We need our own floor-standing automatic biochemistry analyzer for mid-size hospital labs. They want 800 tests an hour, most of them with two reagents, without giving up half a room. Plan on 120 machines a year. Reactions are 0.25 ml at most, with sample doses from 2 to 50 µl. They run at 37 °C, and we have to follow each one for at least 6 minutes after the sample goes in, at ten or more wavelengths between 340 and 800 nm. I want at least 90 places for barcoded tubes, 12 to 16 mm across and 75 to 100 mm long, and 40 more for standards and controls in 13 mm tubes. At least 80 reagent bottles must stay at 2 to 8 °C in a 30 °C room, also overnight with the machine switched off.

It must fit in 1,500 mm wide, 950 deep (fittings included, hoses not) and 1,250 high when closed. Opened up, it has to stay under cable trays at 1,900. People load it standing, so tube tops belong between 800 and 1,000 mm. Keep it under 300 kg dry. Two people roll it in over door sills, then it has to stand firm. The lab gives us 230 V, 1 kW in all, purified water and a drain. Operators add samples mid-run: they can wait up to six minutes, but tests under way must not be lost. Nobody should get near a moving needle, and a needle that hits a forgotten cap must survive. IEC 61010-1 and 61010-2-101 apply.

We have sheet metal, machining, welding, painting, printing and electronics assembly here or close by, and regular suppliers for castings, mouldings, formed plastics, extrusions, springs, optics, pumps and motion parts.

## Design

**What 4.5 seconds must hold**

800 tests an hour is one every 4.5 s, each with a sample dose, usually two reagent doses, and a clean needle every time.

Take a needle at 170 mm reach that swings at 250°/s and lifts at 400 mm/s. A reagent trip (bottle, cell, rinse) has about 100° of swing and 400 mm of lift, or 1.6 s with ramps. One needle doing both reagents needs 3.2 s of motion and 1.0 s of piston travel. That leaves 0.3 s for two rinses, so there are two reagent arms. The sample arm has the longest trip: about 300° and 430 mm, 2.5 s. A 50 µl dose adds 0.8 s, which leaves 1.2 s for rinsing and waiting.

**Three disks side by side**

Samples, reagents and reactions each get a disk, with neighbouring axes 440 mm apart. The bath's radius is 217 and the cold jacket's 197, so 26 mm remains between them. Putting the reagents inside the reaction ring would save width. But the photometer's beam crosses the ring radially, so its lamp or its detector must stand inside, and cold reagents would sit against a 37 °C bath. The 1,500 mm allowance makes that unnecessary.

All disks, arms and optics stand on one 12 mm plate of aluminium 6061, laser-cut and then drilled and tapped in a jig. Separate modules on a welded frame would inherit its weld distortion, while a 1.6 mm needle has only 1.7 mm a side at a cell's mouth. With 100 kg spread over it, an uncut plate sags about 0.4 mm across the 706 mm between the rails. The openings add to that, so a middle rail helps, and needle positions are taught after assembly.

**A ring that gains three cells a cycle**

Disposable cells would mean 6,400 a shift, so the cells are washed and reused. The ring carries 160, and moves 75 and then 88 cells each cycle: a full turn plus three. Every cell therefore passes the beam every cycle and meets eight wash stations, three cells apart, in turn. The moves take 367° ÷ 240°/s = 1.5 s. A cell receives its sample in cycle 65 and is read until 160: 95 × 4.5 s = 7.1 minutes.

A 56 mm stepper drives each disk through an 8:1 belt. One cell is 2.25°, exactly ten full motor steps. The loaded reagent disk is the heaviest: 5 kg at about 0.14 m plus trays gives 0.12 kg m². The 4.5 N m we count on, under half the geared holding torque, brings it to 180°/s in 0.08 s.

**Warm cells, cold bottles**

The cells hang in water. For 0.25 ml, 1.05 J/K ÷ (0.13 W/mK × 236 mm² ÷ 0.8 mm) gives a time constant of 27 s. In moving air, at about 20 W/m²K, it would be three to four minutes. The light path is 5 mm; 10 mm would double the liquid needed for the same depth.

The segments of twenty cells are injection moulded in optical polystyrene. Moulding gives clear 0.8 mm walls, and asks for 0.6° of draft and a parting line under the flange.

The reagent tub is spun copper with a soldered glycol coil, inside 10 mm of closed-cell foam. Its load is roughly 0.34 m² × 0.036 ÷ 0.010 × 23 K = 28 W. A bought 180 W chiller leaves reserve for warm bottles. It has its own mains inlet, so the main switch does not stop it. Acetal posts carry the tub because steel ones would conduct heat in.

**Arms with motors that stay put**

Mounting the swing drive on the lift would double the moving mass to about 1 kg. Instead a hollow 12 mm ball spline slides through a belt-driven hub, and both 42 mm steppers stay fixed.

- Swing: 0.4 × 0.42 N m × 4 = 0.67 N m is available. A 0.2 kg head has about 0.0025 kg m² and needs 0.22 N m to reach speed in 50 ms.
- Lift: 0.17 N m at 40 mm a turn gives 26 N. The 0.5 kg moving part weighs 5 N. A balance spring pulls 5.5 N at the top and 12 N at the bottom, so without power the needle should rise. Near the top little is left over for friction, and nothing is counted for the detent torque of the unpowered lift motor. That has to be worked out, and the spring strengthened if it falls short; this is to be tested.
- Strike: the sprung needle gives 7 mm. Tripping takes 0.8 mm, reaction 0.8 and braking 2.1, in all 3.7. Braking needs 0.5 kg × 38 m/s² = 19 N. With the swing drive on board it would need 38 N, more than the 26 N we count on.

The needle's 2 mm tube and four fine leads run down the shaft's 6 mm bore into a slack loop. Two shorter arms on the same drive carry the mixing paddles.

**Doses and washing**

Each syringe is a ceramic piston on a 2 mm lead screw. The 2 mm sample piston moves 0.64 mm for 2 µl, or 64 full steps, and an anti-backlash nut keeps them. The valve screws straight into the acrylic head, so no soft hose lies open to the piston.

The eight wash nozzles are sprung and land on the cells' floors with a spring force of about 2.2 N. The last carries a PVC wiper with 0.16 mm a side.

**Making 120 a year**

- Frame: 40 × 40 × 3 mm steel tube, sawn, jig-drilled, welded and powder coated.
- Panels and doors: laser-cut and folded steel.
- Hood, decks and lids: vacuum-formed ABS, with draft and trimmed edges. Injection moulds for parts this large make little sense at 120.
- Sills under the window's edge: 5 mm ABS sheet, cut, hot-bent at the corner and solvent-bonded to deck and reagent lid, because ribs so thin and upright can't be formed with them.
- Arm covers: sintered nylon, because they are small and hollow.
- Sample racks: moulded acetal, because each tube needs four spring fingers.
- Bought: splines, motors, belts, pumps, valves, chiller, supplies and optical elements.

**Hands inside during a run**

Opening the hood removes power from the arms and both tray disks; the stop button removes it from every axis motor. The ring and washer keep running under an open hood, since stopping them would spoil tests in progress. After a pause request, a cell at its first reagent still needs 64 cycles until its last stir, 4.8 minutes. Then the hood may open.

**Building and reaching it**

Frame first, then fluidics and electrics, then the plate with its drives, bath and tubs. Guards, doors and deck follow, then trays, wash head and arm heads, and last the hood and rear panel. Pumps are reached through a rear hatch. The front deck lifts off while the hood stays on the rear deck. Mains wiring, except the chiller's sheathed cables, sits behind a screwed guard, under a drained drip tray.

**Check against the brief**

- 800 tests/h: the time budget closes; the full sequence is to be tested, because arms cross above a mixer and depend on correct order.
- Doses and 0.25 ml: capacity met, with 94 µl of sample and 377 µl of reagent per stroke. Accuracy at 2 µl to be tested.
- 37 °C: to be tested. There is no preheater, so a cold second reagent costs about 80 s before rates can be read.
- Reading time and wavelengths: met, 7.1 minutes and 12 wavelengths, though a cell crosses the beam in only about 5 ms; whether that gives a clean signal is to be tested.
- Tubes: met, 110 barcoded places for 12 to 16 mm and 50 for up to 13 mm. Those 50 are entered by place. Labels in the second ring are read through the 3.6 mm between two 16 mm tubes of the first; to be tested. The needle stops 10 mm above a tube's floor.
- Reagents: 90 places, met. The estimate is 7 °C, only 1 K inside the limit, and it takes the air round the jacket at 30 °C, though supplies, motors and bath warm the cabinet. It must be redone with the cabinet's own temperature, and the foam thickened if the limit is passed; to be tested at 30 °C.
- Size: met, 1,321 × 860 × 1,126 mm over button, badge and hose fittings. Open at 60°, the hood reaches 1,707.
- Loading height: met, 894 mm for a 100 mm tube.
- Mass: estimated 250 kg; to be weighed.
- Rolling and standing: four M16 feet take the machine off its castors. Each castor carries 63 kg on a level floor. On a sill two can carry 125 kg each against a rating of 100: missed there. The castors must be rated for at least 150 kg each, half of the 300 kg allowed; larger ones may raise the frame and change its foot plates. From rest, a 10 mm sill also asks about 1.1 kN of push on 75 mm wheels, too much for two people: the buyer must name the sills' height, and larger wheels or a ramp must follow from it.
- Power: met, 600 + 50 + 100 = 750 W of supply and chiller ratings, about 840 W with supply losses. It needs two sockets.
- Water and drain: both connect at the rear panel; water use and waste flow have yet to be summed and agreed with the lab.
- Adding samples: the wait is met, 4.8 minutes. Tests under way are safe only if the operator does wait, since no lock holds the hood shut. One must be added that lets go only after the last stir, with the arms at rest; how it opens after a stop, a jammed arm or a power cut has to be worked out.
- Moving needles out of reach: missed. Opening the hood stops the probe arms, but the wash nozzles keep moving under an open hood. With the hood shut, the 22 mm under the window's edge would let fingers in, so sills on deck and reagent lid stand 3.4 mm behind the window and rise 6 mm above its edge. The lid's sill also catches behind the window: the lid, which could otherwise be drawn out, stays until the hood is opened. But nothing senses a lid left off: the hood then shuts over the open tub, and through the 30 mm between bottles and window a hand can reach the reagent needles. A coded switch for the lid must be added, in series with the hood's. The wash head needs a fixed cover, whose room among the arms has to be worked out.
- Needle strike: 3.7 mm of 7 used; to be tested.
- IEC 61010: missed while hands can reach the moving wash nozzles or, with the reagent lid left off, moving needles; the rest is to be tested. At its peak torque the exposed ring can push with 9 N m ÷ 0.194 m = 46 N, right beside hands that load tubes. The wash head's cover must therefore extend over the whole ring, with holes only for needles and paddles; changing cells will then take a tool.
- Needle position: one full motor step is 1.3 mm at the tip, so aim relies on microstepping; to be tested.

The model that follows still has the 75 mm castors rated for 100 kg, with the sills unsettled, and no lock, cover or lid switch. It can't be released until all four are put right.

design.py (build123d, millimetres) builds the pieces and their assembly, and ends with product, the parts list, where each made piece names the folder of its shop programs. Its other words: bodies: what moves as one, the first standing still; joins: how the copies of a body hold; joints: a tree, each at 0 in the pose drawn; stops: copies that meet at the end of a range; loops: pins that close a linkage; couples: gears, screws, belts and cables; springs: their two ends; cables: drawn only; order: each copy with the way it comes from, and how far; show: about six seconds of the product at work; yearly: how many are made in a year; spec: the ratings, loads, sizes and flows of such a product; drives: what moves each axis; tools: tool points with their payload. Part 1 of 7:

FILE: design.py
"""Floor-standing clinical chemistry analyzer, 800 tests an hour: three disks, three probe arms, two mixers, a cuvette washer and three syringes."""
import contextlib
import functools
import math

from build123d import *


# ================================================================ main sizes
HALF_W, DECK = 660, 892
FRONT, BACK = -420, 420  # depth
PLATE_TOP, PLATE_T = 720, 12  # mechanism plate
RING, SAMPLES, REAGENTS = (-25, 40), (-410, -172), (404, -60)  # axes of the three disks
CELL_CIRCLE, CELLS = 200, 160
PROBE_REACH, PROBE_STROKE, MIXER_REACH, MIXER_STROKE = 170, 120, 80, 60
HEADROOM = 20
# The front reagent arm doses the first reagent, the rear one the second.
# Arm: its shaft, the way it points, the way its drive lies, its swing, its rinse well, the way that well drains
ARMS = {
    "sample arm": dict(at=(-334, 88), heading=34.6, drive=90, swing=(-100, 75), well=65, drain=90),
    "front reagent arm": dict(at=(227, -218), heading=131, drive=-90, swing=(50, 175), well=101, drain=-90),
    "rear reagent arm": dict(at=(242, 164), heading=259, drive=0, swing=(185, 305), well=257, drain=90),
    "rear mixer": dict(at=(162, 238), heading=248, drive=90, swing=(235, 295), well=290, drain=-90),
    "front mixer": dict(at=(184, -124), heading=277, drive=180, swing=(170, 280), well=232, drain=-90, code=120),
}
PROBES, MIXERS = [arm for arm in ARMS if "mixer" not in arm], [arm for arm in ARMS if "mixer" in arm]

UP, DOWN, RIGHT, LEFT, REAR, FORE = (0, 0, 1), (0, 0, -1), (1, 0, 0), (-1, 0, 0), (0, 1, 0), (0, -1, 0)
PITCH = {2: 0.4, 2.5: 0.45, 3: 0.5, 4: 0.7, 5: 0.8, 6: 1, 8: 1.25, 10: 1.5, 12: 1.75, 16: 2}
CLEAR = {2: 2.4, 3: 3.4, 4: 4.5, 5: 5.5, 6: 6.6, 8: 9}
ALUMINIUM, BENT_ALUMINIUM, SHEET_STEEL, MILD_STEEL = "aluminium 6061-T6", "aluminium 5052-H32", "steel DC01", "mild steel S235"
STAINLESS, FREE_STAINLESS, ACID_STAINLESS, ACETAL = "stainless steel 304", "stainless steel 303", "stainless steel 316", "acetal (POM)"
WHITE, TRIM_BLUE, FRAME_GREY, BLACK, TURQUOISE = "#f0f0f0 paint", "#596977 paint", "#3c3f44 paint", "#1e1e20 paint", "#2fc1dd clear"
BLACK_ANODISED = "black anodised aluminium"
CUT = Mode.SUBTRACT


def sin(a):
    return math.sin(math.radians(a))


def cos(a):
    return math.cos(math.radians(a))


def tan(a):
    return math.tan(math.radians(a))


def polar(r, angle, centre=(0, 0)):
    return centre[0] + r * cos(angle), centre[1] + r * sin(angle)


def circle_of(r, count, start=0, centre=(0, 0)):
    return [polar(r, start + 360 * k / count, centre) for k in range(count)]


def grid(xs, ys):
    return [(x, y) for x in xs for y in ys]


def either(value, middle=0):
    return middle - value, middle + value


def moved(spots, at, angle=0):
    return [(at[0] + x * cos(angle) - y * sin(angle), at[1] + x * sin(angle) + y * cos(angle)) for x, y in spots]


def at_z(spots, z):
    return [(x, y, z) for x, y in spots]


def at_y(spots, y):
    return [(x, y, z) for x, z in spots]


def at_x(spots, x):
    return [(x, y, z) for y, z in spots]


def facing(point, way, x=None):
    """A place at the point whose z looks along `way`."""
    return Plane(point, x_dir=x or (RIGHT if abs(way[0]) < 0.9 and abs(way[0]) < 1e-9 else UP), z_dir=way).location


def turned(x, y, z, angle=0):
    return Location((x, y, z), (0, 0, angle))


# ================================================================ the list of pieces
PIECES, MAKERS, NEW_THREADS = {}, {}, []


def piece(name, **facts):
    """Enters a piece in the list, with the threads that are cut while it is built."""
    def enter(build):
        @functools.cache
        @functools.wraps(build)
        def make():
            NEW_THREADS.clear()
            part = build()
            part.threads = list(NEW_THREADS)
            if part.threads:
                facts["threads"] = part.threads
            return part
        PIECES[name], MAKERS[name] = facts, make
        return make
    return enter


def made(name, material, finish, **more):
    return piece(name, folder=name.lower().replace(" ", "_"), material=material, finish=finish, **more)


def bought(name, unit, material, finish, grams, **more):
    return piece(name, bought=unit, material=material, finish=finish, grams=grams, **more)


# ================================================================ features, used inside BuildPart
def block(x, y, z, mode=Mode.ADD):
    with Locations((sum(x) / 2, sum(y) / 2, sum(z) / 2)):
        Box(abs(x[1] - x[0]), abs(y[1] - y[0]), abs(z[1] - z[0]), mode=mode)


def barrel(d, z, spots=((0, 0),), mode=Mode.ADD):
    with Locations(*at_z(spots, sum(z) / 2)):
        Cylinder(d / 2, abs(z[1] - z[0]), mode=mode)


def boss(d, length, way, points, mode=Mode.ADD):
    with Locations(*[facing(p, way) for p in points]):
        Cylinder(d / 2, length, align=(Align.CENTER, Align.CENTER, Align.MIN), mode=mode)


def hexagon(flats, z, mode=Mode.ADD):
    with BuildSketch(Plane.XY.offset(z[0])) as section:
        RegularPolygon(flats / 2, 6, major_radius=False)
    extrude(section.sketch, amount=z[1] - z[0], mode=mode)


def drill(d, depth, way, points):
    """Holes into the face that looks along `way`."""
    with Locations(*[facing(p, way) for p in points]):
        Cylinder(d / 2, depth, align=(Align.CENTER, Align.CENTER, Align.MAX), mode=CUT)


def countersink(wide, way, points):
    with Locations(*[facing(p, way) for p in points]):
        Cone(0, wide / 2, wide / 2, align=(Align.CENTER, Align.CENTER, Align.MAX), mode=CUT)


def thread(d, start, end, male=True, pitch=None):
    NEW_THREADS.append({"male": male, "d": d, "pitch": pitch or PITCH[d], "from": [round(v, 4) for v in start], "to": [round(v, 4) for v in end]})


def tap(d, depth, way, points, blind=False, pitch=None):
    """Tapped holes; under a blind one the core hole runs on for 2.5 pitches."""
    drill(d, depth, way, points)
    if blind:
        drill(core(d, pitch), depth + 2.5 * (pitch or PITCH[d]), way, points)
    for p in points:
        thread(d, p, Vector(p) - Vector(way) * depth, False, pitch)


def core(d, pitch=None):
    return round(d - (pitch or PITCH[d]) + 0.001, 1 if d > 3 else 2)


def outline(points, plane=Plane.XY, r=0):
    with BuildSketch(plane) as shape:
        Polygon(*points, align=None)
        if r:
            fillet(shape.vertices(), r)
    return shape.sketch


def sector(inner, outer, start, end, z):
    with BuildSketch(Plane.XY.offset(z)) as shape:
        with BuildLine():
            arcs = [CenterArc((0, 0), r, start, end - start) for r in (inner, outer)]
            for k in (0, 1):
                Line(arcs[0] @ k, arcs[1] @ k)
        make_face()
    return shape.sketch


def plate(x, y, z, r=0, mode=Mode.ADD):
    """A flat rectangle with rounded corners."""
    extrude(outline([(x[0], y[0]), (x[1], y[0]), (x[1], y[1]), (x[0], y[1])], Plane.XY.offset(z[0]), r), amount=z[1] - z[0], dir=UP, mode=mode)


def slots(length, width, depth, way, points, along):
    with BuildSketch(*[Plane(p, x_dir=along, z_dir=way) for p in points]) as shapes:
        SlotOverall(length, width)
    extrude(shapes.sketch, amount=-depth, dir=way, mode=CUT)


def spin(*profile, mode=Mode.ADD):
    """Revolves a profile of (radius, z) about z."""
    revolve(outline(profile, Plane.XZ), Axis.Z, mode=mode)


def flange(start, end, out, rise, height, t, angle=90):
    """A flange on a sheet, bent to a radius of one thickness. start and end lie on the sheet's outer face, where the bend begins; `out` leads away from the sheet, `rise` along the flange."""
    start, end, out, rise = map(Vector, (start, end, out, rise))
    outer, inner = polar(2 * t, angle - 90, (0, 2 * t)), polar(t, angle - 90, (0, 2 * t))
    leg = (height - outer[1]) / sin(angle)
    with BuildSketch(Plane(start, x_dir=out, z_dir=out.cross(rise))) as section:
        with BuildLine():
            RadiusArc((0, 0), outer, -2 * t)
            Polyline(outer, polar(leg, angle, outer), polar(leg, angle, inner), inner)
            RadiusArc(inner, (0, t), t)
            Line((0, t), (0, 0))
        make_face()
    extrude(section.sketch, amount=(end - start).length, dir=(end - start).normalized())


def folded(x, y, z, t, face, sides, spans={}):
    """A sheet that fills the box x, y, z: its web looks along `face`, its flanges along `sides`. A flange stops 0.5 short of a neighbour's bend, or runs over its `spans`."""
    axis = lambda way: [abs(c) for c in way].index(1)
    box, k, bent = [list(x), list(y), list(z)], axis(face), [(axis(way), max(way)) for way in sides]
    depth, skin = box[k][1] - box[k][0], box[k][max(face)]
    for way, (i, end) in zip(sides, bent):
        box[i][end] -= 2 * t * way[i]
    box[k] = sorted((skin, skin - t * face[k]))
    block(*box)
    for way, (i, end) in zip(sides, bent):
        j = 3 - i - k
        for span in spans.get(way, [(box[j][0] + 0.5 * ((j, 0) in bent), box[j][1] - 0.5 * ((j, 1) in bent))]):
            flange(*[[{k: skin, i: box[i][end], j: v}[n] for n in range(3)] for v in span], way, -Vector(face), depth, t)


# ================================================================ standard parts
SCREW_KINDS = {"Cap": "ISO4762", "Button": "ISO7380", "Sunk": "ISO10642", "Set": "ISO4026", "Tapping": "TAPPING"}
CAP_HEAD = {2: 3.8, 3: 5.5, 4: 7, 5: 8.5, 6: 10, 8: 13}
KEY = {2: 1.5, 3: 2.5, 4: 3, 5: 4, 6: 5, 8: 6}
BEARINGS = {"6004": (20, 42, 12, 27), "6805": (25, 37, 7, 28.8), "6800": (10, 19, 5, 12.9)}  # bore, outside, width, over the inner ring


@functools.cache
def make_screw(kind, d, length):
    with BuildPart() as screw:
        barrel(d, (-length, 0))
        chamfer(screw.edges().group_by(Axis.Z)[0], 0.12 * d)
        if kind == "Cap":
            barrel(CAP_HEAD[d], (0, d))
            hexagon(KEY[d], (0.45 * d, d), CUT)
        elif kind == "Button":
            r = 0.875 * d if d > 4 else 0.95 * d
            spin((0, 0), (r, 0), (r, 0.08 * d), (0.8 * r, 0.33 * d), (0.42 * d, 0.55 * d), (0, 0.55 * d))
            hexagon(0.63 * d, (0.2 * d, 0.55 * d), CUT)
        elif kind == "Sunk":
            spin((0, 0), (1.12 * d, 0), (0, -1.12 * d))
            hexagon(0.63 * d, (-0.35 * d, 0), CUT)
        elif kind == "Set":
            hexagon(d / 2, (-0.45 * min(d, length), 0), CUT)
        else:
            spin((0, 0), (0.95 * d, 0), (0.95 * d, 0.45 * d), (0.6 * d, 0.83 * d), (0, 0.83 * d))
    return screw.part


@functools.cache
def make_ring(bore, outside, width):
    with BuildPart() as ring:
        barrel(outside, (0, width))
        barrel(bore, (0, width), mode=CUT)
    return ring.part


@functools.cache
def make_nut(d, flats, height):
    with BuildPart() as nut:
        hexagon(flats, (0, height))
        barrel(d, (0, height), mode=CUT)
    return nut.part


def standard(name, code, build, *sizes, **more):
    PIECES.setdefault(name, {"bought": code, **more})
    MAKERS[name] = functools.partial(build, *sizes)
    return name


def screw(kind, d, length):
    """Screws and nuts in what turns or shakes go in with medium thread locker, which isn't drawn"""
    size = f"{'' if kind == 'Tapping' else 'M'}{d:g}x{length:g}"
    return standard(f"{kind} screw {size}", f"{SCREW_KINDS[kind]} {size}", make_screw, kind, d, length)


def nut(d, flats, height, pitch=None):
    size = f"M{d}" + (f"x{pitch:g}" if pitch else "")
    return standard(f"Thin nut {size}", f"ISO4035 {size}", make_nut, d, flats, height)


@functools.cache
def make_lock_nut(d, flats, steel, height):
    with BuildPart() as nut:
        hexagon(flats, (0, steel))
        barrel(0.88 * flats, (steel, height))
        barrel(d, (0, height), mode=CUT)
    return nut.part


def lock_nut(d):
    return standard(f"Lock nut M{d}", f"ISO10511 M{d}", make_lock_nut, d, *{4: (7, 3.2, 5), 6: (10, 5.2, 7)}[d])


RIVET_NUT_D, RIVET_NUT_HEAD, RIVET_NUT_L, RIVET_NUT_NECK = 9, 11, 14, 7.5


@bought("Rivet nut", "blind rivet nut M6, countersunk head, sheet 1.5-4, steel", "zinc steel", "zinc steel", 3.6)
def make_rivet_nut():
    """Flush with the tube's face at z = 0. The collar that its neck folds to is left off"""
    r, head = RIVET_NUT_D / 2, RIVET_NUT_HEAD / 2
    with BuildPart() as sleeve:
        spin((3.6, 0), (head, 0), (r, r - head), (r, -RIVET_NUT_L), (3, -RIVET_NUT_L), (3, -RIVET_NUT_NECK), (3.6, -RIVET_NUT_NECK))
        thread(6, (0, 0, -RIVET_NUT_NECK), (0, 0, -RIVET_NUT_L), False)
    return sleeve.part


LARGE_WASHER_T = 1.6


def large_washer():
    return standard("Large washer M4", "heavy washer M4, 4.3 x 12 x 1.6", make_ring, 4.3, 12, LARGE_WASHER_T, material="steel", finish="zinc steel", grams=1.2)


CLINCH = {4: (5.4, 7.9, 2), 6: (8.7, 11, 4)}  # shank, body, height


@functools.cache
def make_clinch_nut(d):
    shank, body, height = CLINCH[d]
    with BuildPart() as clinch:
        spin((d / 2, -0.9), (shank / 2, -0.9), (shank / 2, 0), (body / 2, 0), (body / 2, height), (d / 2, height))
    return clinch.part


def clinch_nut(d):
    return standard(f"Clinch nut M{d}", f"CLINCH M{d}", make_clinch_nut, d)


@functools.cache
def make_clinch_stud(d, length):
    with BuildPart() as stud:
        barrel(d, (0, length))
        chamfer(stud.edges().group_by(Axis.Z)[-1], 0.12 * d)
    return stud.part


def clinch_stud(d, length):
    return standard(f"Clinch stud M{d}x{length}", f"STUD M{d}x{length}", make_clinch_stud, d, length)


def standoff(d, length, stud=0):
    flats = {3: 5.5, 4: 7, 5: 8}[d]
    with BuildPart() as post:
        hexagon(flats, (0, length))
        tap(d, min(2.5 * d, length - 1.5), UP, [(0, 0, length)])
        if stud:
            barrel(d, (-stud, 0))
            thread(d, (0, 0, 0), (0, 0, -stud))
        else:
            tap(d, 2.5 * d, DOWN, [(0, 0, 0)])
    return post.part


BOARD_LIFT, BOARD_T, BOARD_HOLE, BOARD_R = 8, 1.6, 3.2, 2


@bought("Board standoff", "hexagon standoff M3 x 8, male and female", "brass", "nickel", 1.5)
def make_board_standoff():
    return standoff(3, BOARD_LIFT, 4)


def board(size, holes, t=BOARD_T):
    with BuildPart() as laminate:
        plate(either(size[0] / 2), either(size[1] / 2), (0, t), BOARD_R)
        barrel(BOARD_HOLE, (0, t), holes, CUT)
    return laminate.part


# ---------------------------------------------------------------- motors, belts and switches
NEMA17 = dict(side=42.3, length=40, pitch=31, pilot=22, shaft=5, out=24)  # NEMA 17 flange
NEMA23 = dict(side=56.4, length=56, pitch=47.14, pilot=38.1, shaft=6.35, out=21)  # NEMA 23 flange
NEMA17_HOLES, NEMA23_HOLES = (grid(either(m["pitch"] / 2), either(m["pitch"] / 2)) for m in (NEMA17, NEMA23))
NEMA23_FLANGE = 5
ARM_MOTOR = "NEMA stepper motor 17, 42 x 40, D shaft 5, 0.42 N m, 1.7 A"
DISK_MOTOR = "NEMA stepper motor 23, 56 x 56, D shaft 6.35, 1.2 N m, 2 A"


def stepper(side, length, pitch, pilot, shaft, out):
    """The case: flange on z = 0, body below, socket for the leads at -y."""
    holes = grid(either(pitch / 2), either(pitch / 2))
    with BuildPart() as case:
        block(either(side / 2), either(side / 2), (-length, 0))
        chamfer(case.edges().filter_by(Axis.Z), 4)
        barrel(pilot, (0, 1.6))
        block(either(8), (-side / 2 - 4, -side / 2), (1 - length, 8 - length))
        drill(shaft + 0.1, length - 4, UP, [(0, 0, 1.6)])
        if side < 50:
            tap(3, 4.5, UP, at_z(holes, 0))
        else:
            drill(5.1, NEMA23_FLANGE, UP, at_z(holes, 0))
            for x, y in holes:
                block((x - math.copysign(4.8, x), 2 * x), (y - math.copysign(4.8, y), 2 * y), (-length, -NEMA23_FLANGE), CUT)
    return case.part


def stepper_shaft(length, shaft, out, **_):
    with BuildPart() as rotor:
        barrel(shaft, (6 - length, out))
        block(either(shaft), (shaft / 2 - 0.5, shaft), (out - 15, out), CUT)
    return rotor.part


@bought("Arm motor", ARM_MOTOR, "laminated steel", "black paint", 270)
def make_arm_motor():
    return stepper(**NEMA17)


@bought("Arm motor rotor", ARM_MOTOR, FREE_STAINLESS, "ground steel", 9)
def make_arm_motor_rotor():
    return stepper_shaft(**NEMA17)


@bought("Disk motor", DISK_MOTOR, "laminated steel", "black paint", 680)
def make_disk_motor():
    return stepper(**NEMA23)


@bought("Disk motor rotor", DISK_MOTOR, FREE_STAINLESS, "ground steel", 18)
def make_disk_motor_rotor():
    return stepper_shaft(**NEMA23)


# Belt profiles: pitch, width, back and land from the pitch line, depth of the groove, its width at mouth and floor
GT2 = dict(pitch=2, width=6, back=0.38, land=0.254, depth=0.75, mouth=1.3, floor=0.7)
HTD3 = dict(pitch=3, width=9, back=0.8, land=0.381, depth=1.25, mouth=2, floor=1.1)


def pitch_radius(teeth, profile):
    return teeth * profile["pitch"] / (2 * math.pi)


def pulley_teeth(teeth, profile, z):
    tip, points = pitch_radius(teeth, profile) - profile["land"], []
    for k in range(teeth):
        for r, side in ((tip, -profile["mouth"]), (tip - profile["depth"], -profile["floor"]), (tip - profile["depth"], profile["floor"]), (tip, profile["mouth"])):
            points.append(polar(r, 360 * k / teeth + math.degrees(side / 2 / r)))
    extrude(outline(points, Plane.XY.offset(z[0])), amount=z[1] - z[0], dir=UP)


def small_pulley(teeth, profile, bore, hub):
    """Hub from z = 0 to 7, with its set screw on the shaft's flat; the teeth follow between two flanges."""
    top = 8 + profile["width"] + 1
    with BuildPart() as pulley:
        barrel(hub, (0, 8))
        pulley_teeth(teeth, profile, (8, top))
        barrel(hub, (top, top + 1))
        barrel(bore, (0, top + 1), mode=CUT)
        tap(3, hub / 2 - bore / 2 + 0.5, REAR, [(0, hub / 2, 3.5)])
    return pulley.part


def belt_centres(length, big, small, profile):
    """The distance between two pulleys that a belt of this pitch length gives."""
    r1, r2, c = pitch_radius(big, profile), pitch_radius(small, profile), length / 3
    for _ in range(30):
        a = math.asin((r1 - r2) / c)
        c = (length - r1 * (math.pi + 2 * a) - r2 * (math.pi - 2 * a)) / (2 * math.cos(a))
    return round(c, 1)


def belt(centres, big, small, profile):
    """A toothed belt round pulleys at x = 0 and x = centres, its middle on z = 0. Its teeth are left off"""
    r1, r2 = pitch_radius(big, profile), pitch_radius(small, profile)
    a = math.degrees(math.asin((r1 - r2) / centres))
    with BuildPart() as loop:
        for grow, mode in ((profile["back"], Mode.ADD), (-profile["land"], CUT)):
            with BuildSketch(Plane.XY.offset(-profile["width"] / 2)):
                with BuildLine():
                    first = CenterArc((0, 0), r1 + grow, 90 - a, 180 + 2 * a)
                    second = CenterArc((centres, 0), r2 + grow, a - 90, 180 - 2 * a)
                    Line(first @ 1, second @ 0)
                    Line(second @ 1, first @ 0)
                make_face()
            extrude(amount=profile["width"], dir=UP, mode=mode)
    return loop.part


SWITCH_HOLES, SWITCH_BASE, SWITCH_H = either(9.5), 3, 10.8


@bought("Slot switch", "slotted optical switch, gap 5, 5 V, with plug", "PC", "black plastic", 1.5)
def make_slot_switch():
    with BuildPart() as switch:
        block(either(12.3), either(3.2), (0, SWITCH_BASE))
        block(either(6.6), either(3.2), (0, SWITCH_H))
        block(either(2.5), either(4), (SWITCH_BASE, SWITCH_H), CUT)
        drill(3.3, SWITCH_BASE, UP, [(x, 0, SWITCH_BASE) for x in SWITCH_HOLES])
    return switch.part


BUFFER_D, BUFFER_L = 10, 14


@bought("Buffer", "rubber buffer 10 x 14 with one M3 stud", "rubber", "black rubber", 2.5)
def make_buffer():
    with BuildPart() as buffer:
        barrel(BUFFER_D, (0, BUFFER_L))
        barrel(3, (-4, 0))
        thread(3, (0, 0, 0), (0, 0, -4))
    return buffer.part


def cable_bush(bore, hole, length):
    """Its flange stands on z = 0."""
    with BuildPart() as bush:
        spin((bore / 2, -length), (hole / 2, -length), (hole / 2, 0), (hole / 2 + 1.5, 0), (hole / 2 + 1.5, 1), (bore / 2, 1))
    return bush.part


DRIVER_SIZE, DRIVER_HOLES = (80, 88), grid(either(35), either(38))
DRIVER_PLUGS = {"bus in": (-14, 36), "bus out": (14, 36), "first motor": (-20, -38), "second motor": (20, -38), "head": (0, -38), "first switch": (-34, 24), "second switch": (34, 24)}


@made("Driver board", "FR4", "green plastic")
def make_driver_board():
    return board(DRIVER_SIZE, DRIVER_HOLES)


# ================================================================ welded frame
TUBE, TUBE_WALL, TUBE_R, VENT = 40, 3, 4, 4
TUBE_SECTION = dict(type="box", w=TUBE, h=TUBE, wall=TUBE_WALL, r=TUBE_R)
POST_X, POST_Y, MULLION_X, CROSS_X = 612, (-350, 396), 319, (0, -215)
CASTOR_TOP, FOOT_PLATE_T, FLOOR_T = 101, 15, 4
FRAME_LOW, FRAME_HIGH = CASTOR_TOP + FOOT_PLATE_T, 858
FRAME_MIDDLE = (FRAME_LOW + FRAME_HIGH) / 2
FLOOR = FRAME_LOW + TUBE + FLOOR_T
RAIL_Z = FRAME_LOW + TUBE / 2, PLATE_TOP - PLATE_T - TUBE / 2
FRAME_SIDE, FRAME_FRONT, FRAME_BACK = POST_X + TUBE / 2, POST_Y[0] - TUBE / 2, POST_Y[1] + TUBE / 2
INNER_HALF = POST_X - TUBE / 2 - 2  # floor and mechanism plate pass between the uprights
RAIL_SCREWS_X, SIDE_PANEL_Z, REAR_PANEL_Z, MULLION_SCREW_Z = (-500, -120, 120, 500), either(300, FRAME_MIDDLE), [FRAME_MIDDLE + 280 * k for k in (-1, 0, 1)], 520
RAIL_SCREWS = grid(RAIL_SCREWS_X, POST_Y)
GUARD_SCREWS_X = (-540, -190, -100, 250, 400, 560)  # of the guards behind the doors


def square_tube(plane, length):
    with BuildSketch(plane) as section:
        RectangleRounded(TUBE, TUBE, TUBE_R)
        RectangleRounded(TUBE - 2 * TUBE_WALL, TUBE - 2 * TUBE_WALL, TUBE_R - TUBE_WALL, mode=CUT)
    extrude(section.sketch, amount=length)


def rivet_holes(way, points):
    drill(RIVET_NUT_D, TUBE_WALL, way, points)
    countersink(RIVET_NUT_HEAD, way, points)


def upright():
    """The side panel's screws pass through the inner wall and bear on the outer one."""
    square_tube(Plane.XY.offset(FRAME_LOW), FRAME_HIGH - FRAME_LOW)
    drill(CLEAR[5], TUBE_WALL, RIGHT, [(TUBE / 2, 0, z) for z in SIDE_PANEL_Z])
    drill(11, TUBE_WALL, LEFT, [(-TUBE / 2, 0, z) for z in SIDE_PANEL_Z])


def upright_at(x, y):
    """The right-hand uprights stand as drawn, the left-hand ones upside down."""
    return Pos(x, y, 0) if x > 0 else Location((x, y, FRAME_LOW + FRAME_HIGH), (0, 180, 0))


@made("Front upright", MILD_STEEL, FRAME_GREY)
def make_front_upright():
    with BuildPart() as post:
        upright()
    return post.part


@made("Rear upright", MILD_STEEL, FRAME_GREY)
def make_rear_upright():
    with BuildPart() as post:
        upright()
        rivet_holes(REAR, [(0, TUBE / 2, z) for z in REAR_PANEL_Z])
    return post.part


def long_rail():
    square_tube(Plane.YZ.offset(TUBE / 2 - POST_X), 2 * POST_X - TUBE)
    rivet_holes(UP, [(x, 0, TUBE / 2) for x in RAIL_SCREWS_X])


@made("Long rail", MILD_STEEL, FRAME_GREY)
def make_long_rail():
    with BuildPart() as rail:
        long_rail()
    return rail.part


@made("Front rail", MILD_STEEL, FRAME_GREY)
def make_front_rail():
    with BuildPart() as rail:
        long_rail()
        rivet_holes(FORE, [(x, -TUBE / 2, 0) for x in GUARD_SCREWS_X])
    return rail.part


@made("Cross rail", MILD_STEEL, FRAME_GREY)
def make_cross_rail():
    with BuildPart() as rail:
        square_tube(Plane.XZ.offset(TUBE / 2 - POST_Y[1]), POST_Y[1] - POST_Y[0] - TUBE)
        drill(VENT, TUBE_WALL, DOWN, [(0, 0, -TUBE / 2)])
    return rail.part


@made("Mullion", MILD_STEEL, FRAME_GREY)
def make_mullion():
    with BuildPart() as post:
        square_tube(Plane.XY.offset(RAIL_Z[0] + TUBE / 2), RAIL_Z[1] - RAIL_Z[0] - TUBE)
        rivet_holes(REAR, [(0, TUBE / 2, MULLION_SCREW_Z)])
    return post.part


@made("Mullion head", MILD_STEEL, FRAME_GREY)
def make_mullion_head():
    with BuildPart() as post:
        square_tube(Plane.XY.offset(PLATE_TOP - PLATE_T), FRAME_HIGH - PLATE_TOP + PLATE_T)
    return post.part


# ---------------------------------------------------------------- feet and castors; a foot plate's origin is the frame's corner
FOOT_PLATE_SIZE, FOOT_IN, CASTOR_IN, FOOT_THREAD = (215, 95), 52, 168, 16
CASTOR_H, CASTOR_TRAIL, CASTOR_WHEEL, CASTOR_FORK, CASTOR_SHEET = 100, 30, 75, 52, 2.5
CASTOR_HOLES, CASTOR_AXLE = grid(either(30.75), either(25.75)), CASTOR_WHEEL / 2 - CASTOR_H
CASTOR = "swivel castor, top plate 77 x 67, 75 x 32 polyurethane, 100 kg"


@made("Foot plate", MILD_STEEL, FRAME_GREY)
def make_foot_plate():
    t = FOOT_PLATE_T / 2
    with BuildPart() as corner:
        plate((0, FOOT_PLATE_SIZE[0]), (0, FOOT_PLATE_SIZE[1]), (-t, t), 4)
        tap(FOOT_THREAD, 2 * t, UP, [(FOOT_IN, FOOT_IN, t)])
        tap(8, 2 * t, UP, at_z(moved(CASTOR_HOLES, (CASTOR_IN, FOOT_IN)), t))
    return corner.part


@bought("Levelling foot", "levelling foot M16 x 100, base 78, 800 kg", "steel and PA6", "black plastic", 290)
def make_levelling_foot():
    top = 128
    with BuildPart() as foot:
        spin((0, 0), (37, 0), (39, 3), (39, 9), (21, 25), (11, 26), (FOOT_THREAD / 2, 28), (FOOT_THREAD / 2, top - 1), (FOOT_THREAD / 2 - 1, top), (0, top))
        hexagon(17, (26, 34))
        thread(FOOT_THREAD, (0, 0, 34), (0, 0, top))
    return foot.part


@bought("Castor plate", CASTOR, "steel", "black steel", 150)
def make_castor_plate():
    with BuildPart() as top:
        plate(either(38.5), either(33.5), (-CASTOR_SHEET, 0), 6)
        spin((0, -CASTOR_SHEET), (18, -CASTOR_SHEET), (23, -7), (5, -7), (5, -14.2), (7.5, -14.2), (5, -16.5), (0, -16.5))
        drill(8.2, CASTOR_SHEET, UP, at_z(CASTOR_HOLES, 0))
    return top.part


@bought("Castor fork", CASTOR, "steel", "black steel", 240)
def make_castor_fork():
    crown, half, axle = -11.5, CASTOR_FORK / 2, (-CASTOR_TRAIL, CASTOR_AXLE)
    with BuildPart() as fork:
        with BuildSketch(Plane.XZ):
            Polygon((-44, CASTOR_AXLE), (-18, CASTOR_AXLE), (23, crown - 5), (23, crown), (-23, crown), (-23, -19), (-40, -24), (-44, -32), align=None)
            with Locations(axle):
                Circle(19)
        extrude(amount=half + CASTOR_SHEET, both=True)
        block((-60, 30), either(half), (-CASTOR_H, crown - CASTOR_SHEET), CUT)
        spin((0, crown), (23, crown), (23, -7.1), (0, -7.1))
        barrel(10.2, (-20, 0), mode=CUT)
        boss(8, 2 * half, REAR, [(axle[0], -half, axle[1])])
        for way in (FORE, REAR):  # head and nut of the axle bolt
            with BuildSketch(Plane((axle[0], way[1] * (half + CASTOR_SHEET), axle[1]), x_dir=UP, z_dir=way)):
                RegularPolygon(6.5, 6, major_radius=False)
            extrude(amount=7)
    return fork.part


@bought("Castor wheel", CASTOR, "polyurethane on nylon", "#b9b9bc plastic", 130)
def make_castor_wheel():
    r, hub = CASTOR_WHEEL / 2, CASTOR_FORK / 2 - 0.2
    with BuildPart() as wheel:
        spin((4.1, -hub), (9, -hub), (9, -12), (r - 5, -12), (r - 4, -16), (r - 1.5, -16), (r, -12), (r, 12), (r - 1.5, 16), (r - 4, 16), (r - 5, 12), (9, 12), (9, hub), (4.1, hub))
    return wheel.part


# ================================================================ side panels, doors and rear panel
PANEL_T, PANEL_LOW, TRIM_W = 1.5, 76, 30
SIDE_STANDOFF_D, SIDE_STANDOFF_L = 7.1, HALF_W - FRAME_SIDE
DOOR_TOP, DOOR_GAP, SPLITS, SET_BACK, BEVEL = 860, 3, (-145, 340), 12, 10
DOOR_DEPTH, PIVOT_IN, PIVOT_BACK, DOOR_SWING = 20, 20, 12, 95
LUG_W, LUG_T, LUG_Z = 16, 8, (FRAME_LOW + 5, 800)
PIN_D, PIN_HEAD, PIN_THREAD, PIVOT_L, STAY_PIN_L = 8, (13, 5.5), (6, 9), 8, 4  # shoulder screws of pivots and stays
BUSH_D, BUSH_L, BUSH_COLLAR, EAR_W, EAR_T = 10, 7.5, (15, 1), 30, 4
STAY_ON_DOOR, STAY_ON_FRAME, STAY_Z, STAY_W, STAY_T, STAY_SLOT = 65, 155, RAIL_Z[1] - TUBE / 2, 18, 3, PIN_D + 0.3  # its pins, from the pivot along the shut door
STAY_OPEN = math.dist(polar(STAY_ON_DOOR, DOOR_SWING), (STAY_ON_FRAME, 0))
DOOR_EDGE = HALF_W - TRIM_W - DOOR_GAP
# Door: its edges, its face, and the side on which it turns
DOORS = {"Left door": dict(x=(-DOOR_EDGE, SPLITS[0] - DOOR_GAP / 2), y=FRONT, hinge=LEFT),
         "Middle door": dict(x=(SPLITS[0] + DOOR_GAP / 2, MULLION_X + PIVOT_IN), y=FRONT, hinge=RIGHT),
         "Right door": dict(x=(SPLITS[1] + DOOR_GAP / 2, DOOR_EDGE), y=FRONT + SET_BACK, hinge=RIGHT)}
EARTH_Z = 420  # earth studs of doors and panels
STOP_AT, STOP_D = (-280, 790), 22  # on the right side panel
BADGE_AT, BADGE_SIZE, BADGE_T = (-493, 754), (200, 42), 2


def pivot(x, y, hinge, along=0):
    return x[max(hinge)] - hinge[0] * (PIVOT_IN + along), y + PIVOT_BACK


def catch_spot(x, y, hinge):
    return x[1 - max(hinge)] + hinge[0] * 50, y + PANEL_T


def earth_spot(x, y, hinge):
    """On the flange beside the pivots, where the wire only twists."""
    return x[max(hinge)], y + PIVOT_BACK, EARTH_Z


def side_earth_spot(way):
    return way[0] * (HALF_W - TRIM_W / 2), BACK, EARTH_Z


def side_panel(way):
    with BuildPart() as panel:
        folded(sorted((way[0] * (HALF_W - TRIM_W), way[0] * HALF_W)), (FRONT, BACK), (PANEL_LOW, DECK - 0.2), PANEL_T, way, (FORE, REAR, UP, DOWN))
        drill(SIDE_STANDOFF_D, PANEL_T, way, at_x(grid(POST_Y, SIDE_PANEL_Z), way[0] * HALF_W))
        drill(4, PANEL_T, REAR, [side_earth_spot(way)])
        if way == RIGHT:
            drill(STOP_D + 0.3, PANEL_T, way, [(HALF_W, *STOP_AT)])
    return panel.part


@made("Left side panel", SHEET_STEEL, TRIM_BLUE)
def make_left_side_panel():
    return side_panel(LEFT)


@made("Right side panel", SHEET_STEEL, TRIM_BLUE)
def make_right_side_panel():
    return side_panel(RIGHT)


STOP_BUTTON = "latching stop button 22, flat, two positively opening contacts, 24 V 3 A, with nut"


@bought("Stop button", STOP_BUTTON, "PA66", "#c0281e plastic", 22)
def make_stop_button():
    r = STOP_D / 2
    with BuildPart() as button:
        spin((0, -38), (r - 2, -38), (r - 2, -14), (r, -14), (r, 0), (14, 0), (13, 1.2), (10, 1.2), (10, 0.4), (9.5, 0.4), (9.5, 1.2), (0, 1.2))
        thread(STOP_D, (0, 0, 0), (0, 0, -14), pitch=1)
    return button.part


@bought("Stop button nut", STOP_BUTTON, "brass", "nickel", 5)
def make_stop_button_nut():
    with BuildPart() as ring:
        hexagon(26, (0, 4))
        tap(STOP_D, 4, UP, [(0, 0, 4)], pitch=1)
    return ring.part


def door(x, y, hinge, bevel=0):
    """A tray whose flange on the pivot side is notched for the lugs."""
    t, low, high = PANEL_T, PANEL_LOW + 2 * PANEL_T + 0.5, DOOR_TOP - 2 * PANEL_T - 0.5
    spans = {hinge: [(low, LUG_Z[0] - 2), (LUG_Z[0] + LUG_T + 2, LUG_Z[1] - 2), (LUG_Z[1] + LUG_T + 2, high)]}
    if bevel:
        spans.update({way: [(x[0] + bevel + 4, x[1] - 2 * t - 0.5)] for way in (UP, DOWN)})
    with BuildPart() as leaf:
        folded((x[0] + bevel, x[1]), (y, y + DOOR_DEPTH), (PANEL_LOW, DOOR_TOP), t, FORE, (UP, DOWN, RIGHT) if bevel else (UP, DOWN, RIGHT, LEFT), spans)
        if bevel:
            flange((x[0] + bevel, y, low), (x[0] + bevel, y, high), LEFT, REAR, bevel - 1, t, 45)
        drill(7, t, UP, [(*pivot(x, y, hinge), DOOR_TOP)])  # the key reaches the upper pivot through here
        drill(4, t, hinge, [earth_spot(x, y, hinge)])
    return leaf.part


@made("Left door", SHEET_STEEL, WHITE)
def make_left_door():
    return door(**DOORS["Left door"])


@made("Middle door", SHEET_STEEL, WHITE)
def make_middle_door():
    return door(**DOORS["Middle door"])


@made("Right door", SHEET_STEEL, WHITE)
def make_right_door():
    return door(**DOORS["Right door"], bevel=BEVEL)


@made("Badge", "acrylic", "#e2e4e8 plastic")
def make_badge():
    with BuildPart() as badge:
        plate(either(BADGE_SIZE[0] / 2), either(BADGE_SIZE[1] / 2), (0, BADGE_T), 1)
    return badge.part


def lug(reach):
    with BuildPart() as ear:
        block(either(LUG_W / 2), (0, reach), (0, LUG_T))
        barrel(LUG_W, (0, LUG_T))
        tap(PIN_THREAD[0], LUG_T, UP, [(0, 0, LUG_T)])
    return ear.part


@made("Long lug", MILD_STEEL, FRAME_GREY)
def make_long_lug():
    return lug(FRAME_FRONT - FRONT - PIVOT_BACK)


@made("Short lug", MILD_STEEL, FRAME_GREY)
def make_short_lug():
    return lug(FRAME_FRONT - FRONT - SET_BACK - PIVOT_BACK)


def door_ear():
    """Stands on edge on the inside of a door's web; its hole lies on the z axis."""
    plate(either(EAR_W / 2), (PANEL_T - PIVOT_BACK, PIVOT_BACK - 2.5), (0, EAR_T), 1)


@made("Pivot ear", SHEET_STEEL, WHITE)
def make_pivot_ear():
    with BuildPart() as ear:
        door_ear()
        drill(BUSH_D, EAR_T, UP, [(0, 0, EAR_T)])
    return ear.part


@made("Stay ear", SHEET_STEEL, WHITE)
def make_stay_ear():
    with BuildPart() as ear:
        door_ear()
        tap(PIN_THREAD[0], EAR_T, UP, [(0, 0, EAR_T)])
    return ear.part


@bought("Pivot bush", "flanged plain bearing 8 x 10 x 7.5, dry-running polymer", "PA66", "grey plastic", 0.4)
def make_pivot_bush():
    """Its flange lies on the lug and carries the door. It is sold 0.06 over its H7 seat."""
    bore, r, (collar, t) = PIN_D / 2 + 0.04, BUSH_D / 2 + 0.03, BUSH_COLLAR
    with BuildPart() as bush:
        spin((bore, 0), (collar / 2, 0), (collar / 2, t), (r, t), (r, BUSH_L - 0.4), (r - 0.3, BUSH_L), (bore, BUSH_L))
    return bush.part


def shoulder_screw(length):
    """The shoulder stands on z = 0."""
    (head, high), (d, deep) = PIN_HEAD, PIN_THREAD
    with BuildPart() as pin:
        spin((0, -deep), (d / 2 - 0.6, -deep), (d / 2, 0.6 - deep), (d / 2, 0), (PIN_D / 2, 0), (PIN_D / 2, length), (head / 2, length), (head / 2, length + high), (0, length + high))
        hexagon(4, (length + 2, length + high), CUT)
        thread(d, (0, 0, 0), (0, 0, -deep))
    return pin.part


@bought("Pivot screw", "shoulder screw 8 x 8, M6, hexagon socket", "steel", "black steel", 10)
def make_pivot_screw():
    return shoulder_screw(PIVOT_L)


@bought("Stay screw", "shoulder screw 8 x 4, M6, hexagon socket", "steel", "black steel", 8.5)
def make_stay_screw():
    return shoulder_screw(STAY_PIN_L)


@made("Door stay", STAINLESS, "stainless steel")
def make_door_stay():
    """The end of its slot stops the door, 58 from the pivot: a bump of 50 N on the leaf pulls it with 400 N."""
    near, far = STAY_ON_FRAME - STAY_ON_DOOR - 2, STAY_OPEN - (STAY_SLOT - PIN_D) / 2
    with BuildPart() as stay:
        with BuildSketch():
            SlotCenterPoint((far / 2, 0), (far, 0), STAY_W)
            SlotCenterPoint(((near + far) / 2, 0), (far, 0), STAY_SLOT, mode=CUT)
        extrude(amount=STAY_T)
        drill(PIN_D + 0.2, STAY_T, UP, [(0, 0, STAY_T)])
    return stay.part


CATCH_HOLES, CATCH_GAP, CATCH_SIZE, CATCH_TONGUE = grid(either(17.5), [14]), 5, (46, 34, 13), 52


@bought("Door catch", "push-to-open magnetic touch latch, holds 30 N, trips in 3 mm, throws 12 mm", "ABS and ferrite", "white plastic", 18)
def make_door_catch():
    """A push on the door trips it, and its plunger throws the leaf out for the fingers. The plunger is drawn latched, in one with the case"""
    width, length, h = CATCH_SIZE
    with BuildPart() as catch:
        plate(either(width / 2), (CATCH_GAP + 2, 21), (0, 3), 3)
        block(either(9), (CATCH_GAP, length), (0, h))
        boss(10, CATCH_GAP, REAR, [(0, 0, h / 2)])
        drill(3.5, 3, UP, at_z(CATCH_HOLES, 3))
    return catch.part


# ---------------------------------------------------------------- guards on the frame's front, as (x, z): an open door shows no drive
GUARD_Z, CLEAR_GUARD_T = (FRAME_LOW + 4, DECK - 12), 3
# Guard: its door, its edges, and its lower edge
FRONT_GUARDS = {"Left guard": ("Left door", (-598, SPLITS[0] - 1), GUARD_Z[0]), "Middle guard": ("Middle door", (SPLITS[0] + 1, MULLION_X - 16), GUARD_Z[0]),
                "Right guard": ("Right door", (MULLION_X + 16, 596), STAY_Z + LUG_T + 1)}
BAY_X, BAY_BACK, BAY_TOP, BAY_WALL, BAY_FOOT = (-589, -353), -184, 560, 2, 22  # the niche for the detergent cans
BAY_FEET, EARTH_WAY_Z = grid((-550, -400), [BAY_BACK + 12]), 320
MIDDLE_WAY = (MULLION_X - 40, EARTH_WAY_Z)  # for the door's earth wire


def guard_screws(name):
    _, (left, right), low = FRONT_GUARDS[name]
    return grid([x for x in GUARD_SCREWS_X if left < x < right], [z for z in RAIL_Z if z > low])


def front_guard(name, t):
    """A flat sheet with openings for the door's catch and for the lug of its stay; called inside BuildPart."""
    leaf, (left, right), low = FRONT_GUARDS[name]
    y = FRAME_FRONT - t, FRAME_FRONT
    extrude(outline(grid([left], (low, GUARD_Z[1])) + grid([right], (GUARD_Z[1], low)), Plane.XZ.offset(-FRAME_FRONT), 3), amount=t, dir=FORE)
    block(either(CATCH_TONGUE / 2 + 2, catch_spot(**DOORS[leaf])[0]), y, (PLATE_TOP - PLATE_T - 2, PLATE_TOP + CATCH_SIZE[2] + 2), CUT)
    if low < STAY_Z:
        block(either(LUG_W / 2 + 5, pivot(**DOORS[leaf], along=STAY_ON_FRAME)[0]), y, (STAY_Z - 3, STAY_Z + LUG_T + 5), CUT)
    drill(CLEAR[6], t, REAR, at_y(guard_screws(name), FRAME_FRONT))


@made("Left guard", BENT_ALUMINIUM, "aluminium")
def make_left_guard():
    """The tongue from the niche's opening is bent in, and is its roof."""
    t, (left, right) = PANEL_T, (BAY_X[0] + BAY_WALL + 0.5, BAY_X[1] - BAY_WALL - 0.5)
    y, bend = (FRAME_FRONT - t, FRAME_FRONT), BAY_TOP - 8
    with BuildPart() as guard:
        front_guard("Left guard", t)
        block((left, right), y, (FLOOR, bend), CUT)
        block(either(HOOD_SWITCH_SIZE[0] / 2 + 3, HOOD_SWITCH_AT[0]), y, (DECK - SKIN - HOOD_SWITCH_SIZE[2] - 2, DECK), CUT)
        for x in ((left, left + t), (right - t, right)):
            block(x, y, (bend, bend + t), CUT)
        flange((left + t, y[0], bend), (right - t, y[0], bend), DOWN, REAR, BAY_BACK - BAY_WALL - 1 - y[0], t)
    return guard.part


@made("Middle guard", "acrylic", "clear")
def make_middle_guard():
    """The syringes are checked for leaks and bubbles through it."""
    with BuildPart() as guard:
        front_guard("Middle guard", CLEAR_GUARD_T)
        drill(GUARD_WAY_D, CLEAR_GUARD_T, REAR, at_y([MIDDLE_WAY], FRAME_FRONT))
    return guard.part


@made("Right guard", BENT_ALUMINIUM, "aluminium")
def make_right_guard():
    with BuildPart() as guard:
        front_guard("Right guard", PANEL_T)
    return guard.part


@made("Can bay", BENT_ALUMINIUM, "aluminium")
def make_can_bay():
    t = BAY_WALL
    with BuildPart() as bay:
        folded(BAY_X, (FRAME_FRONT, BAY_BACK), (FLOOR + 2 * t, BAY_TOP), t, REAR, (LEFT, RIGHT))
        flange((BAY_X[0] + 12, BAY_BACK - t, FLOOR + 2 * t), (BAY_X[1] - 12, BAY_BACK - t, FLOOR + 2 * t), DOWN, REAR, BAY_FOOT + t, t)
        drill(CLEAR[4], t, UP, at_z(BAY_FEET, FLOOR + t))
        drill(GUARD_WAY_D, t, REAR, at_y(BAY_WAYS, BAY_BACK))
    return bay.part


# The rear panel and what it carries, as (x, z)
REAR_FACE, REAR_HALF, REAR_LOW = FRAME_BACK + PANEL_T, 628, 80
FAN_AT, FAN_SIDE, FAN_HOLES = (480, 490), 120, grid(either(52.5), either(52.5))
INLETS, INLET_CUT, INLET_HOLES = grid((440, 530), [260]), (27.5, 47.5), grid(either(20), [0])  # IEC 60320 C14
LAN_AT, LAN_CUT = (530, 360), (15, 19.5)
PORT_D, PORT_Z, PORTS = 10, FLOOR + 16, {"water in": -120, "air out": -60, "strong waste": 140, "waste": 220}
REAR_EARTH = 380, 330
AIR_SLOT = (70, 5)
CONDENSER_VENTS = grid((-500, -420, -340), range(190, 371, 12))
HATCH_X, HATCH_Z, HATCH_LAP = either(260), (230, 640), 22  # the way to pumps and vessels, with the panel and its hoses left in place
HATCH_SCREWS = grid((HATCH_X[0], 0, HATCH_X[1]), (HATCH_Z[0] - HATCH_LAP / 2, HATCH_Z[1] + HATCH_LAP / 2))


def hatch_outline(lap):
    x, z = (HATCH_X[0] - lap, HATCH_X[1] + lap), (HATCH_Z[0] - lap, HATCH_Z[1] + lap)
    return outline(grid(x[:1], z) + grid(x[1:], z[::-1]), Plane.XZ.offset(-REAR_FACE), 10)


@made("Rear panel", SHEET_STEEL, WHITE)
def make_rear_panel():
    t, y = PANEL_T, REAR_FACE
    with BuildPart() as panel:
        folded(either(REAR_HALF), (y - 15, y), (REAR_LOW, DOOR_TOP), t, REAR, (UP, DOWN), {way: [either(INNER_HALF - 30)] for way in (UP, DOWN)})
        drill(CLEAR[6], t, REAR, at_y(grid(either(POST_X), REAR_PANEL_Z), y))
        slots(*AIR_SLOT, t, REAR, at_y(CONDENSER_VENTS, y), RIGHT)
        slots(48, AIR_SLOT[1], t, REAR, at_y(moved(grid(either(26), range(-40, 41, 8)), FAN_AT), y), RIGHT)
        drill(CLEAR[5], t, REAR, at_y(moved(FAN_HOLES, FAN_AT), y))
        drill(PORT_D + 0.3, t, REAR, at_y(grid(PORTS.values(), [PORT_Z]), y))
        drill(4, t, REAR, at_y([REAR_EARTH], y))
        for (x, z), (w, h) in [(spot, INLET_CUT) for spot in INLETS] + [(LAN_AT, LAN_CUT)]:
            block(either(w / 2, x), (y - t, y), either(h / 2, z), CUT)
        drill(2.3, t, REAR, at_y([hole for spot in (*INLETS, LAN_AT) for hole in moved(INLET_HOLES, spot)], y))
        extrude(hatch_outline(0), amount=t, dir=FORE, mode=CUT)
        drill(CLINCH[4][0], t, REAR, at_y(HATCH_SCREWS, y))
    return panel.part


@made("Rear hatch", SHEET_STEEL, WHITE)
def make_rear_hatch():
    with BuildPart() as hatch:
        extrude(hatch_outline(HATCH_LAP), amount=PANEL_T, dir=REAR)
        drill(CLEAR[4], PANEL_T, FORE, at_y(HATCH_SCREWS, REAR_FACE))
    return hatch.part


@bought("Fan", "axial fan 120 x 120 x 25, 24 V 4 W, 135 m3/h", "PBT", "black plastic", 160)
def make_fan():
    with BuildPart() as fan:
        plate(either(FAN_SIDE / 2), either(FAN_SIDE / 2), (0, 25), 5)
        barrel(116, (0, 25), mode=CUT)
        barrel(44, (0, 24))
        with PolarLocations(0, 2, 45, 180), Locations((0, 0, 1.5)):
            Box(117, 5, 3)
        with PolarLocations(38, 7), Locations(Location((0, 0, 14), (35, 0, 0))):
            Box(35, 26, 1.5)
        drill(3.8, 25, UP, at_z(FAN_HOLES, 25))
    return fan.part


@bought("Mains inlet", "IEC appliance inlet with switch and fuse, C14, 230 V 10 A, screwed, with terminal cover", "PA66", "black plastic", 32)
def make_mains_inlet():
    with BuildPart() as inlet:
        plate(either(15.5), either(25.7), (0, 3), 2)
        plate(either(25), either(5), (0, 3), 4.5)
        block(either(13.5), either(23.5), (-21, 0))
        plate(either(12), (-22, -5.5), (-14, 3), 3, CUT)
        for x, y in ((-7, -12), (7, -12), (0, -16)):
            block(either(1, x), either(2, y), (-14, -1))
        plate(either(9.5), (7.5, 20.5), (3, 6.5), 1)
        for x in (-8, 0, 8):
            block(either(0.4, x), either(2.4), (-30, -21))
        drill(3.4, 3, UP, at_z(INLET_HOLES, 3))
    return inlet.part

@bought("Network socket", "RJ45 panel coupler, screwed", "PC", "black plastic", 12)
def make_network_socket():
    with BuildPart() as socket:
        plate(either(25), either(12), (0, 3), 3)
        block(either(LAN_CUT[0] / 2 - 0.2), either(LAN_CUT[1] / 2 - 0.2), (-30, 0))
        block(either(5.9), (-6, 3), (-11, 3), CUT)
        drill(3.4, 3, UP, at_z(INLET_HOLES, 3))
    return socket.part


@bought("Bulkhead barb", "bulkhead hose barb M10x1, hose 6 mm, both ends", "stainless steel 316", "stainless steel", 20)
def make_bulkhead_barb():
    with BuildPart() as barb:
        barrel(6.8, (-26, 20))
        barrel(PORT_D, (-10, 0))
        hexagon(14, (0, 4))
        barrel(4.5, (-26, 20), mode=CUT)
        thread(PORT_D, (0, 0, 0), (0, 0, -10), pitch=1)
    return barb.part


# ================================================================ hood and window (z = 0 on the deck)
SKIN = 4  # wall of the formed covers
HOOD_H, HINGE_Y = 228, 350
LIP_H, LIP_END, ROOF_END, ROOF_FRONT = 61, 63, 215, -25
HOOD_SLOPE, ROOF_SLOPE, HOOD_BLEND = 25.6, 2.6, 400  # side view
HOOD_EDGE, HOOD_CORNER, HOOD_DRAFT = 12, 30, 1.5
GRIP_X, GRIP_W, GRIP_H, GRIP_R, GRIP_DEPTH, GRIP_WALL = -221, 214, 20, 8, 22, 2
WINDOW_LEFT, WINDOW_RIGHT, WINDOW_FRONT, WINDOW_BACK = -326, 366, -350, 275
WINDOW_LOW, WINDOW_CORNER, WINDOW_RIGHT_CORNER = 22, 122, 50
WINDOW_LAP, WINDOW_SHELF, WINDOW_SWEEP, BOND = 14, 189, 1000, 0.08  # bonding flange under the hood
TRIM_R = 9  # corners left by the router
HINGES_X, HINGE_L, KNUCKLE, HINGE_PIN, LEAF_T, LEAF_W = (-560, -223, 119), 60, 9, 5, 2.5, 20
LEAF_HOLES, HINGE_SLEEVE = grid(either(20), [11.5]), 7  # steel sleeves take the screws' load through the plastic
HINGE_RISE, HINGE_NOTCH = 1, (72, 11)  # the knuckles lie sunk in notches of the hood
HINGE_Z = HOOD_H + HINGE_RISE
ROOF = Location((0, HINGE_Y, HINGE_Z), (ROOF_SLOPE, 0, 0))  # on the hinges' axis, tilted with the roof
ROOF_SKIN = -HINGE_RISE, -HINGE_RISE - SKIN
HOOD_SWITCH_AT, HOOD_SWITCH_SIZE, MAGNET_Z = (GRIP_X, FRONT + 39), (36, 26, 13), 1  # behind the grip: the magnet over the deck, the switch under it
HOOD_SWITCH_HOLES = grid(either(11), [0])
HINGE_SCREWS = [hole for x in HINGES_X for hole in moved(LEAF_HOLES, (x, 0))]


def roof_z(y, inset=0):
    return HOOD_H - (HINGE_Y - y) * tan(ROOF_SLOPE) - inset / cos(ROOF_SLOPE)


def slope_z(y, inset=0):
    return LIP_H + (y - FRONT) * tan(HOOD_SLOPE) - inset / cos(HOOD_SLOPE)


def hood_side(inset, low):
    """The hood from the side: slope, blend and roof."""
    knee = FRONT + (roof_z(FRONT, inset) - slope_z(FRONT, inset)) / (tan(HOOD_SLOPE) - tan(ROOF_SLOPE))
    back = HINGE_Y + 15
    with BuildSketch(Plane.YZ) as side:
        Polygon((FRONT - 10, low), (back + 15, low), (back, roof_z(back, inset)), (knee, roof_z(knee, inset)), (FRONT - 10, slope_z(FRONT - 10, inset)), align=None)
        fillet(side.vertices().filter_by(lambda v: abs(v.X - knee) < 0.01), HOOD_BLEND - inset)
    return side.sketch


def top_edges(part):
    """Where the drafted walls of a cover meet its top."""
    walls = part.faces().filter_by(lambda f: 0.01 < f.normal_at().Z < 0.1 and f.normal_at().Y < 0.9).edges()
    return [e for e in part.faces().filter_by(lambda f: f.normal_at().Z > 0.5).edges() if e in walls]


@functools.cache
def hood_body(inset, low=-10):
    """The hood as a solid, inset from its outer face."""
    grow = -low * tan(HOOD_DRAFT) - inset
    with BuildPart() as body:
        with BuildSketch(Plane.XY.offset(low)) as plan:
            Polygon((-HALF_W - grow, FRONT - grow), (LIP_END + grow, FRONT - grow), (LIP_END + grow, BACK), (-HALF_W - grow, BACK), align=None)
            fillet(plan.vertices().group_by(Axis.Y)[0], HOOD_CORNER + grow)
        extrude(amount=HOOD_H + 30, taper=HOOD_DRAFT)
        extrude(hood_side(inset, low), amount=HALF_W + 50, both=True, mode=Mode.INTERSECT)
        fillet(top_edges(body.part), HOOD_EDGE - inset)
    with BuildPart() as roof:
        with BuildSketch(Plane.XY.offset(low)):
            Polygon((0, ROOF_FRONT - 35), (ROOF_END + 13 + grow, ROOF_FRONT - 35), (ROOF_END + 13 + grow, BACK), (0, BACK), align=None)
        extrude(amount=HOOD_H + 30, taper=HOOD_DRAFT)
        extrude(hood_side(inset, low), amount=HALF_W, both=True, mode=Mode.INTERSECT)
        fillet([e for e in top_edges(roof.part) if e.bounding_box().min.X > ROOF_END - 10], HOOD_EDGE + 4 - inset)
        add(body.part)
    return roof.part


def hood_plan():
    """The trim line, with the opening for the window."""
    left, front, back, side = -HALF_W - 20, FRONT - 20, HINGE_Y - 2, WINDOW_LEFT + 2
    with BuildSketch() as plan:
        Polygon((left, front), (ROOF_END, front), (ROOF_END, WINDOW_FRONT - 0.5), (side, WINDOW_FRONT - 0.5), (side, ROOF_FRONT), (ROOF_END, ROOF_FRONT), (ROOF_END, back), (left, back), align=None)
        fillet(plan.vertices().filter_by(lambda v: abs(v.X - side) < 0.01).sort_by(Axis.Y)[0], WINDOW_CORNER)
        fillet(plan.vertices().filter_by(lambda v: abs(v.Y - ROOF_FRONT) < 0.01), TRIM_R)
    return plan.sketch


def hinge_notches():
    with BuildSketch() as notches, Locations(*grid(HINGES_X, [HINGE_Y])):
        SlotOverall(*HINGE_NOTCH)
    return notches.sketch


def grip_outline(grow=0):
    with BuildSketch() as shape:
        RectangleRounded(GRIP_W + 2 * grow, 2 * (GRIP_H + grow), GRIP_R + grow)
    return shape.sketch


@made("Hood", "ABS", WHITE)
def make_hood():
    with BuildPart() as hood:
        add(hood_body(0))
        add(hood_body(SKIN), mode=CUT)
        extrude(hood_plan(), amount=HOOD_H + 10, dir=UP, mode=Mode.INTERSECT)
        with BuildSketch(Plane.XZ.offset(-FRONT)), Locations((GRIP_X, 0)):
            add(grip_outline())
        extrude(amount=2 * SKIN, both=True, mode=CUT)
        extrude(hinge_notches(), amount=HOOD_H + 1, dir=UP, mode=CUT)
        with Locations(ROOF):
            drill(HINGE_SLEEVE + 0.2, SKIN + 2, UP, [(x, -y, ROOF_SKIN[0] + 1) for x, y in HINGE_SCREWS])
    return hood.part


@functools.cache
def window_body(inset, low=-10):
    """The window's bubble with the piece of the hood's inner face that its flange lies on."""
    grow = -low * tan(HOOD_DRAFT) - inset
    knee, back = ROOF_FRONT - WINDOW_SWEEP * tan(ROOF_SLOPE / 2) - 2, WINDOW_BACK + 15
    with BuildPart() as body:
        with BuildSketch(Plane.XY.offset(low)) as plan:
            Polygon((WINDOW_LEFT - grow, WINDOW_FRONT - grow), (WINDOW_RIGHT + grow, WINDOW_FRONT - grow), (WINDOW_RIGHT + grow, BACK), (WINDOW_LEFT - grow, BACK), align=None)
            fillet(plan.vertices().group_by(Axis.Y)[0].sort_by(Axis.X)[0], WINDOW_CORNER + grow)
            fillet(plan.vertices().group_by(Axis.Y)[0].sort_by(Axis.X)[-1], WINDOW_RIGHT_CORNER + grow)
        extrude(amount=HOOD_H + 30, taper=HOOD_DRAFT)
        with BuildSketch(Plane.YZ) as side:
            Polygon((FRONT, low), (back + 15, low), (back, roof_z(back, SKIN + inset)), (knee, roof_z(knee, SKIN + inset)), (FRONT, roof_z(knee, SKIN + inset)), align=None)
            fillet(side.vertices().filter_by(lambda v: abs(v.X - knee) < 0.01), WINDOW_SWEEP + inset)
        extrude(amount=HALF_W, both=True, mode=Mode.INTERSECT)
        fillet(top_edges(body.part), HOOD_EDGE - inset)
    with BuildPart() as seat:
        with BuildSketch(Plane.XY.offset(low)):
            Polygon((WINDOW_LEFT - 35, WINDOW_FRONT - 35), (LIP_END - SKIN - 1 + grow, WINDOW_FRONT - 35), (LIP_END - SKIN - 1 + grow, 40), (WINDOW_LEFT - 35, 40), align=None)
        extrude(amount=WINDOW_SHELF - inset - low, taper=HOOD_DRAFT)
        extrude(hood_side(SKIN + inset, low), amount=HALF_W, both=True, mode=Mode.INTERSECT)
        fillet(seat.edges().filter_by(Axis.X).group_by(Axis.Z)[-1].sort_by(Axis.Y)[0], 40 - inset)
        fillet([e for e in top_edges(seat.part) if e.bounding_box().min.X > 0], HOOD_EDGE - SKIN - inset)
        add(body.part)
    return seat.part


FLANGE_END = LIP_END - 24
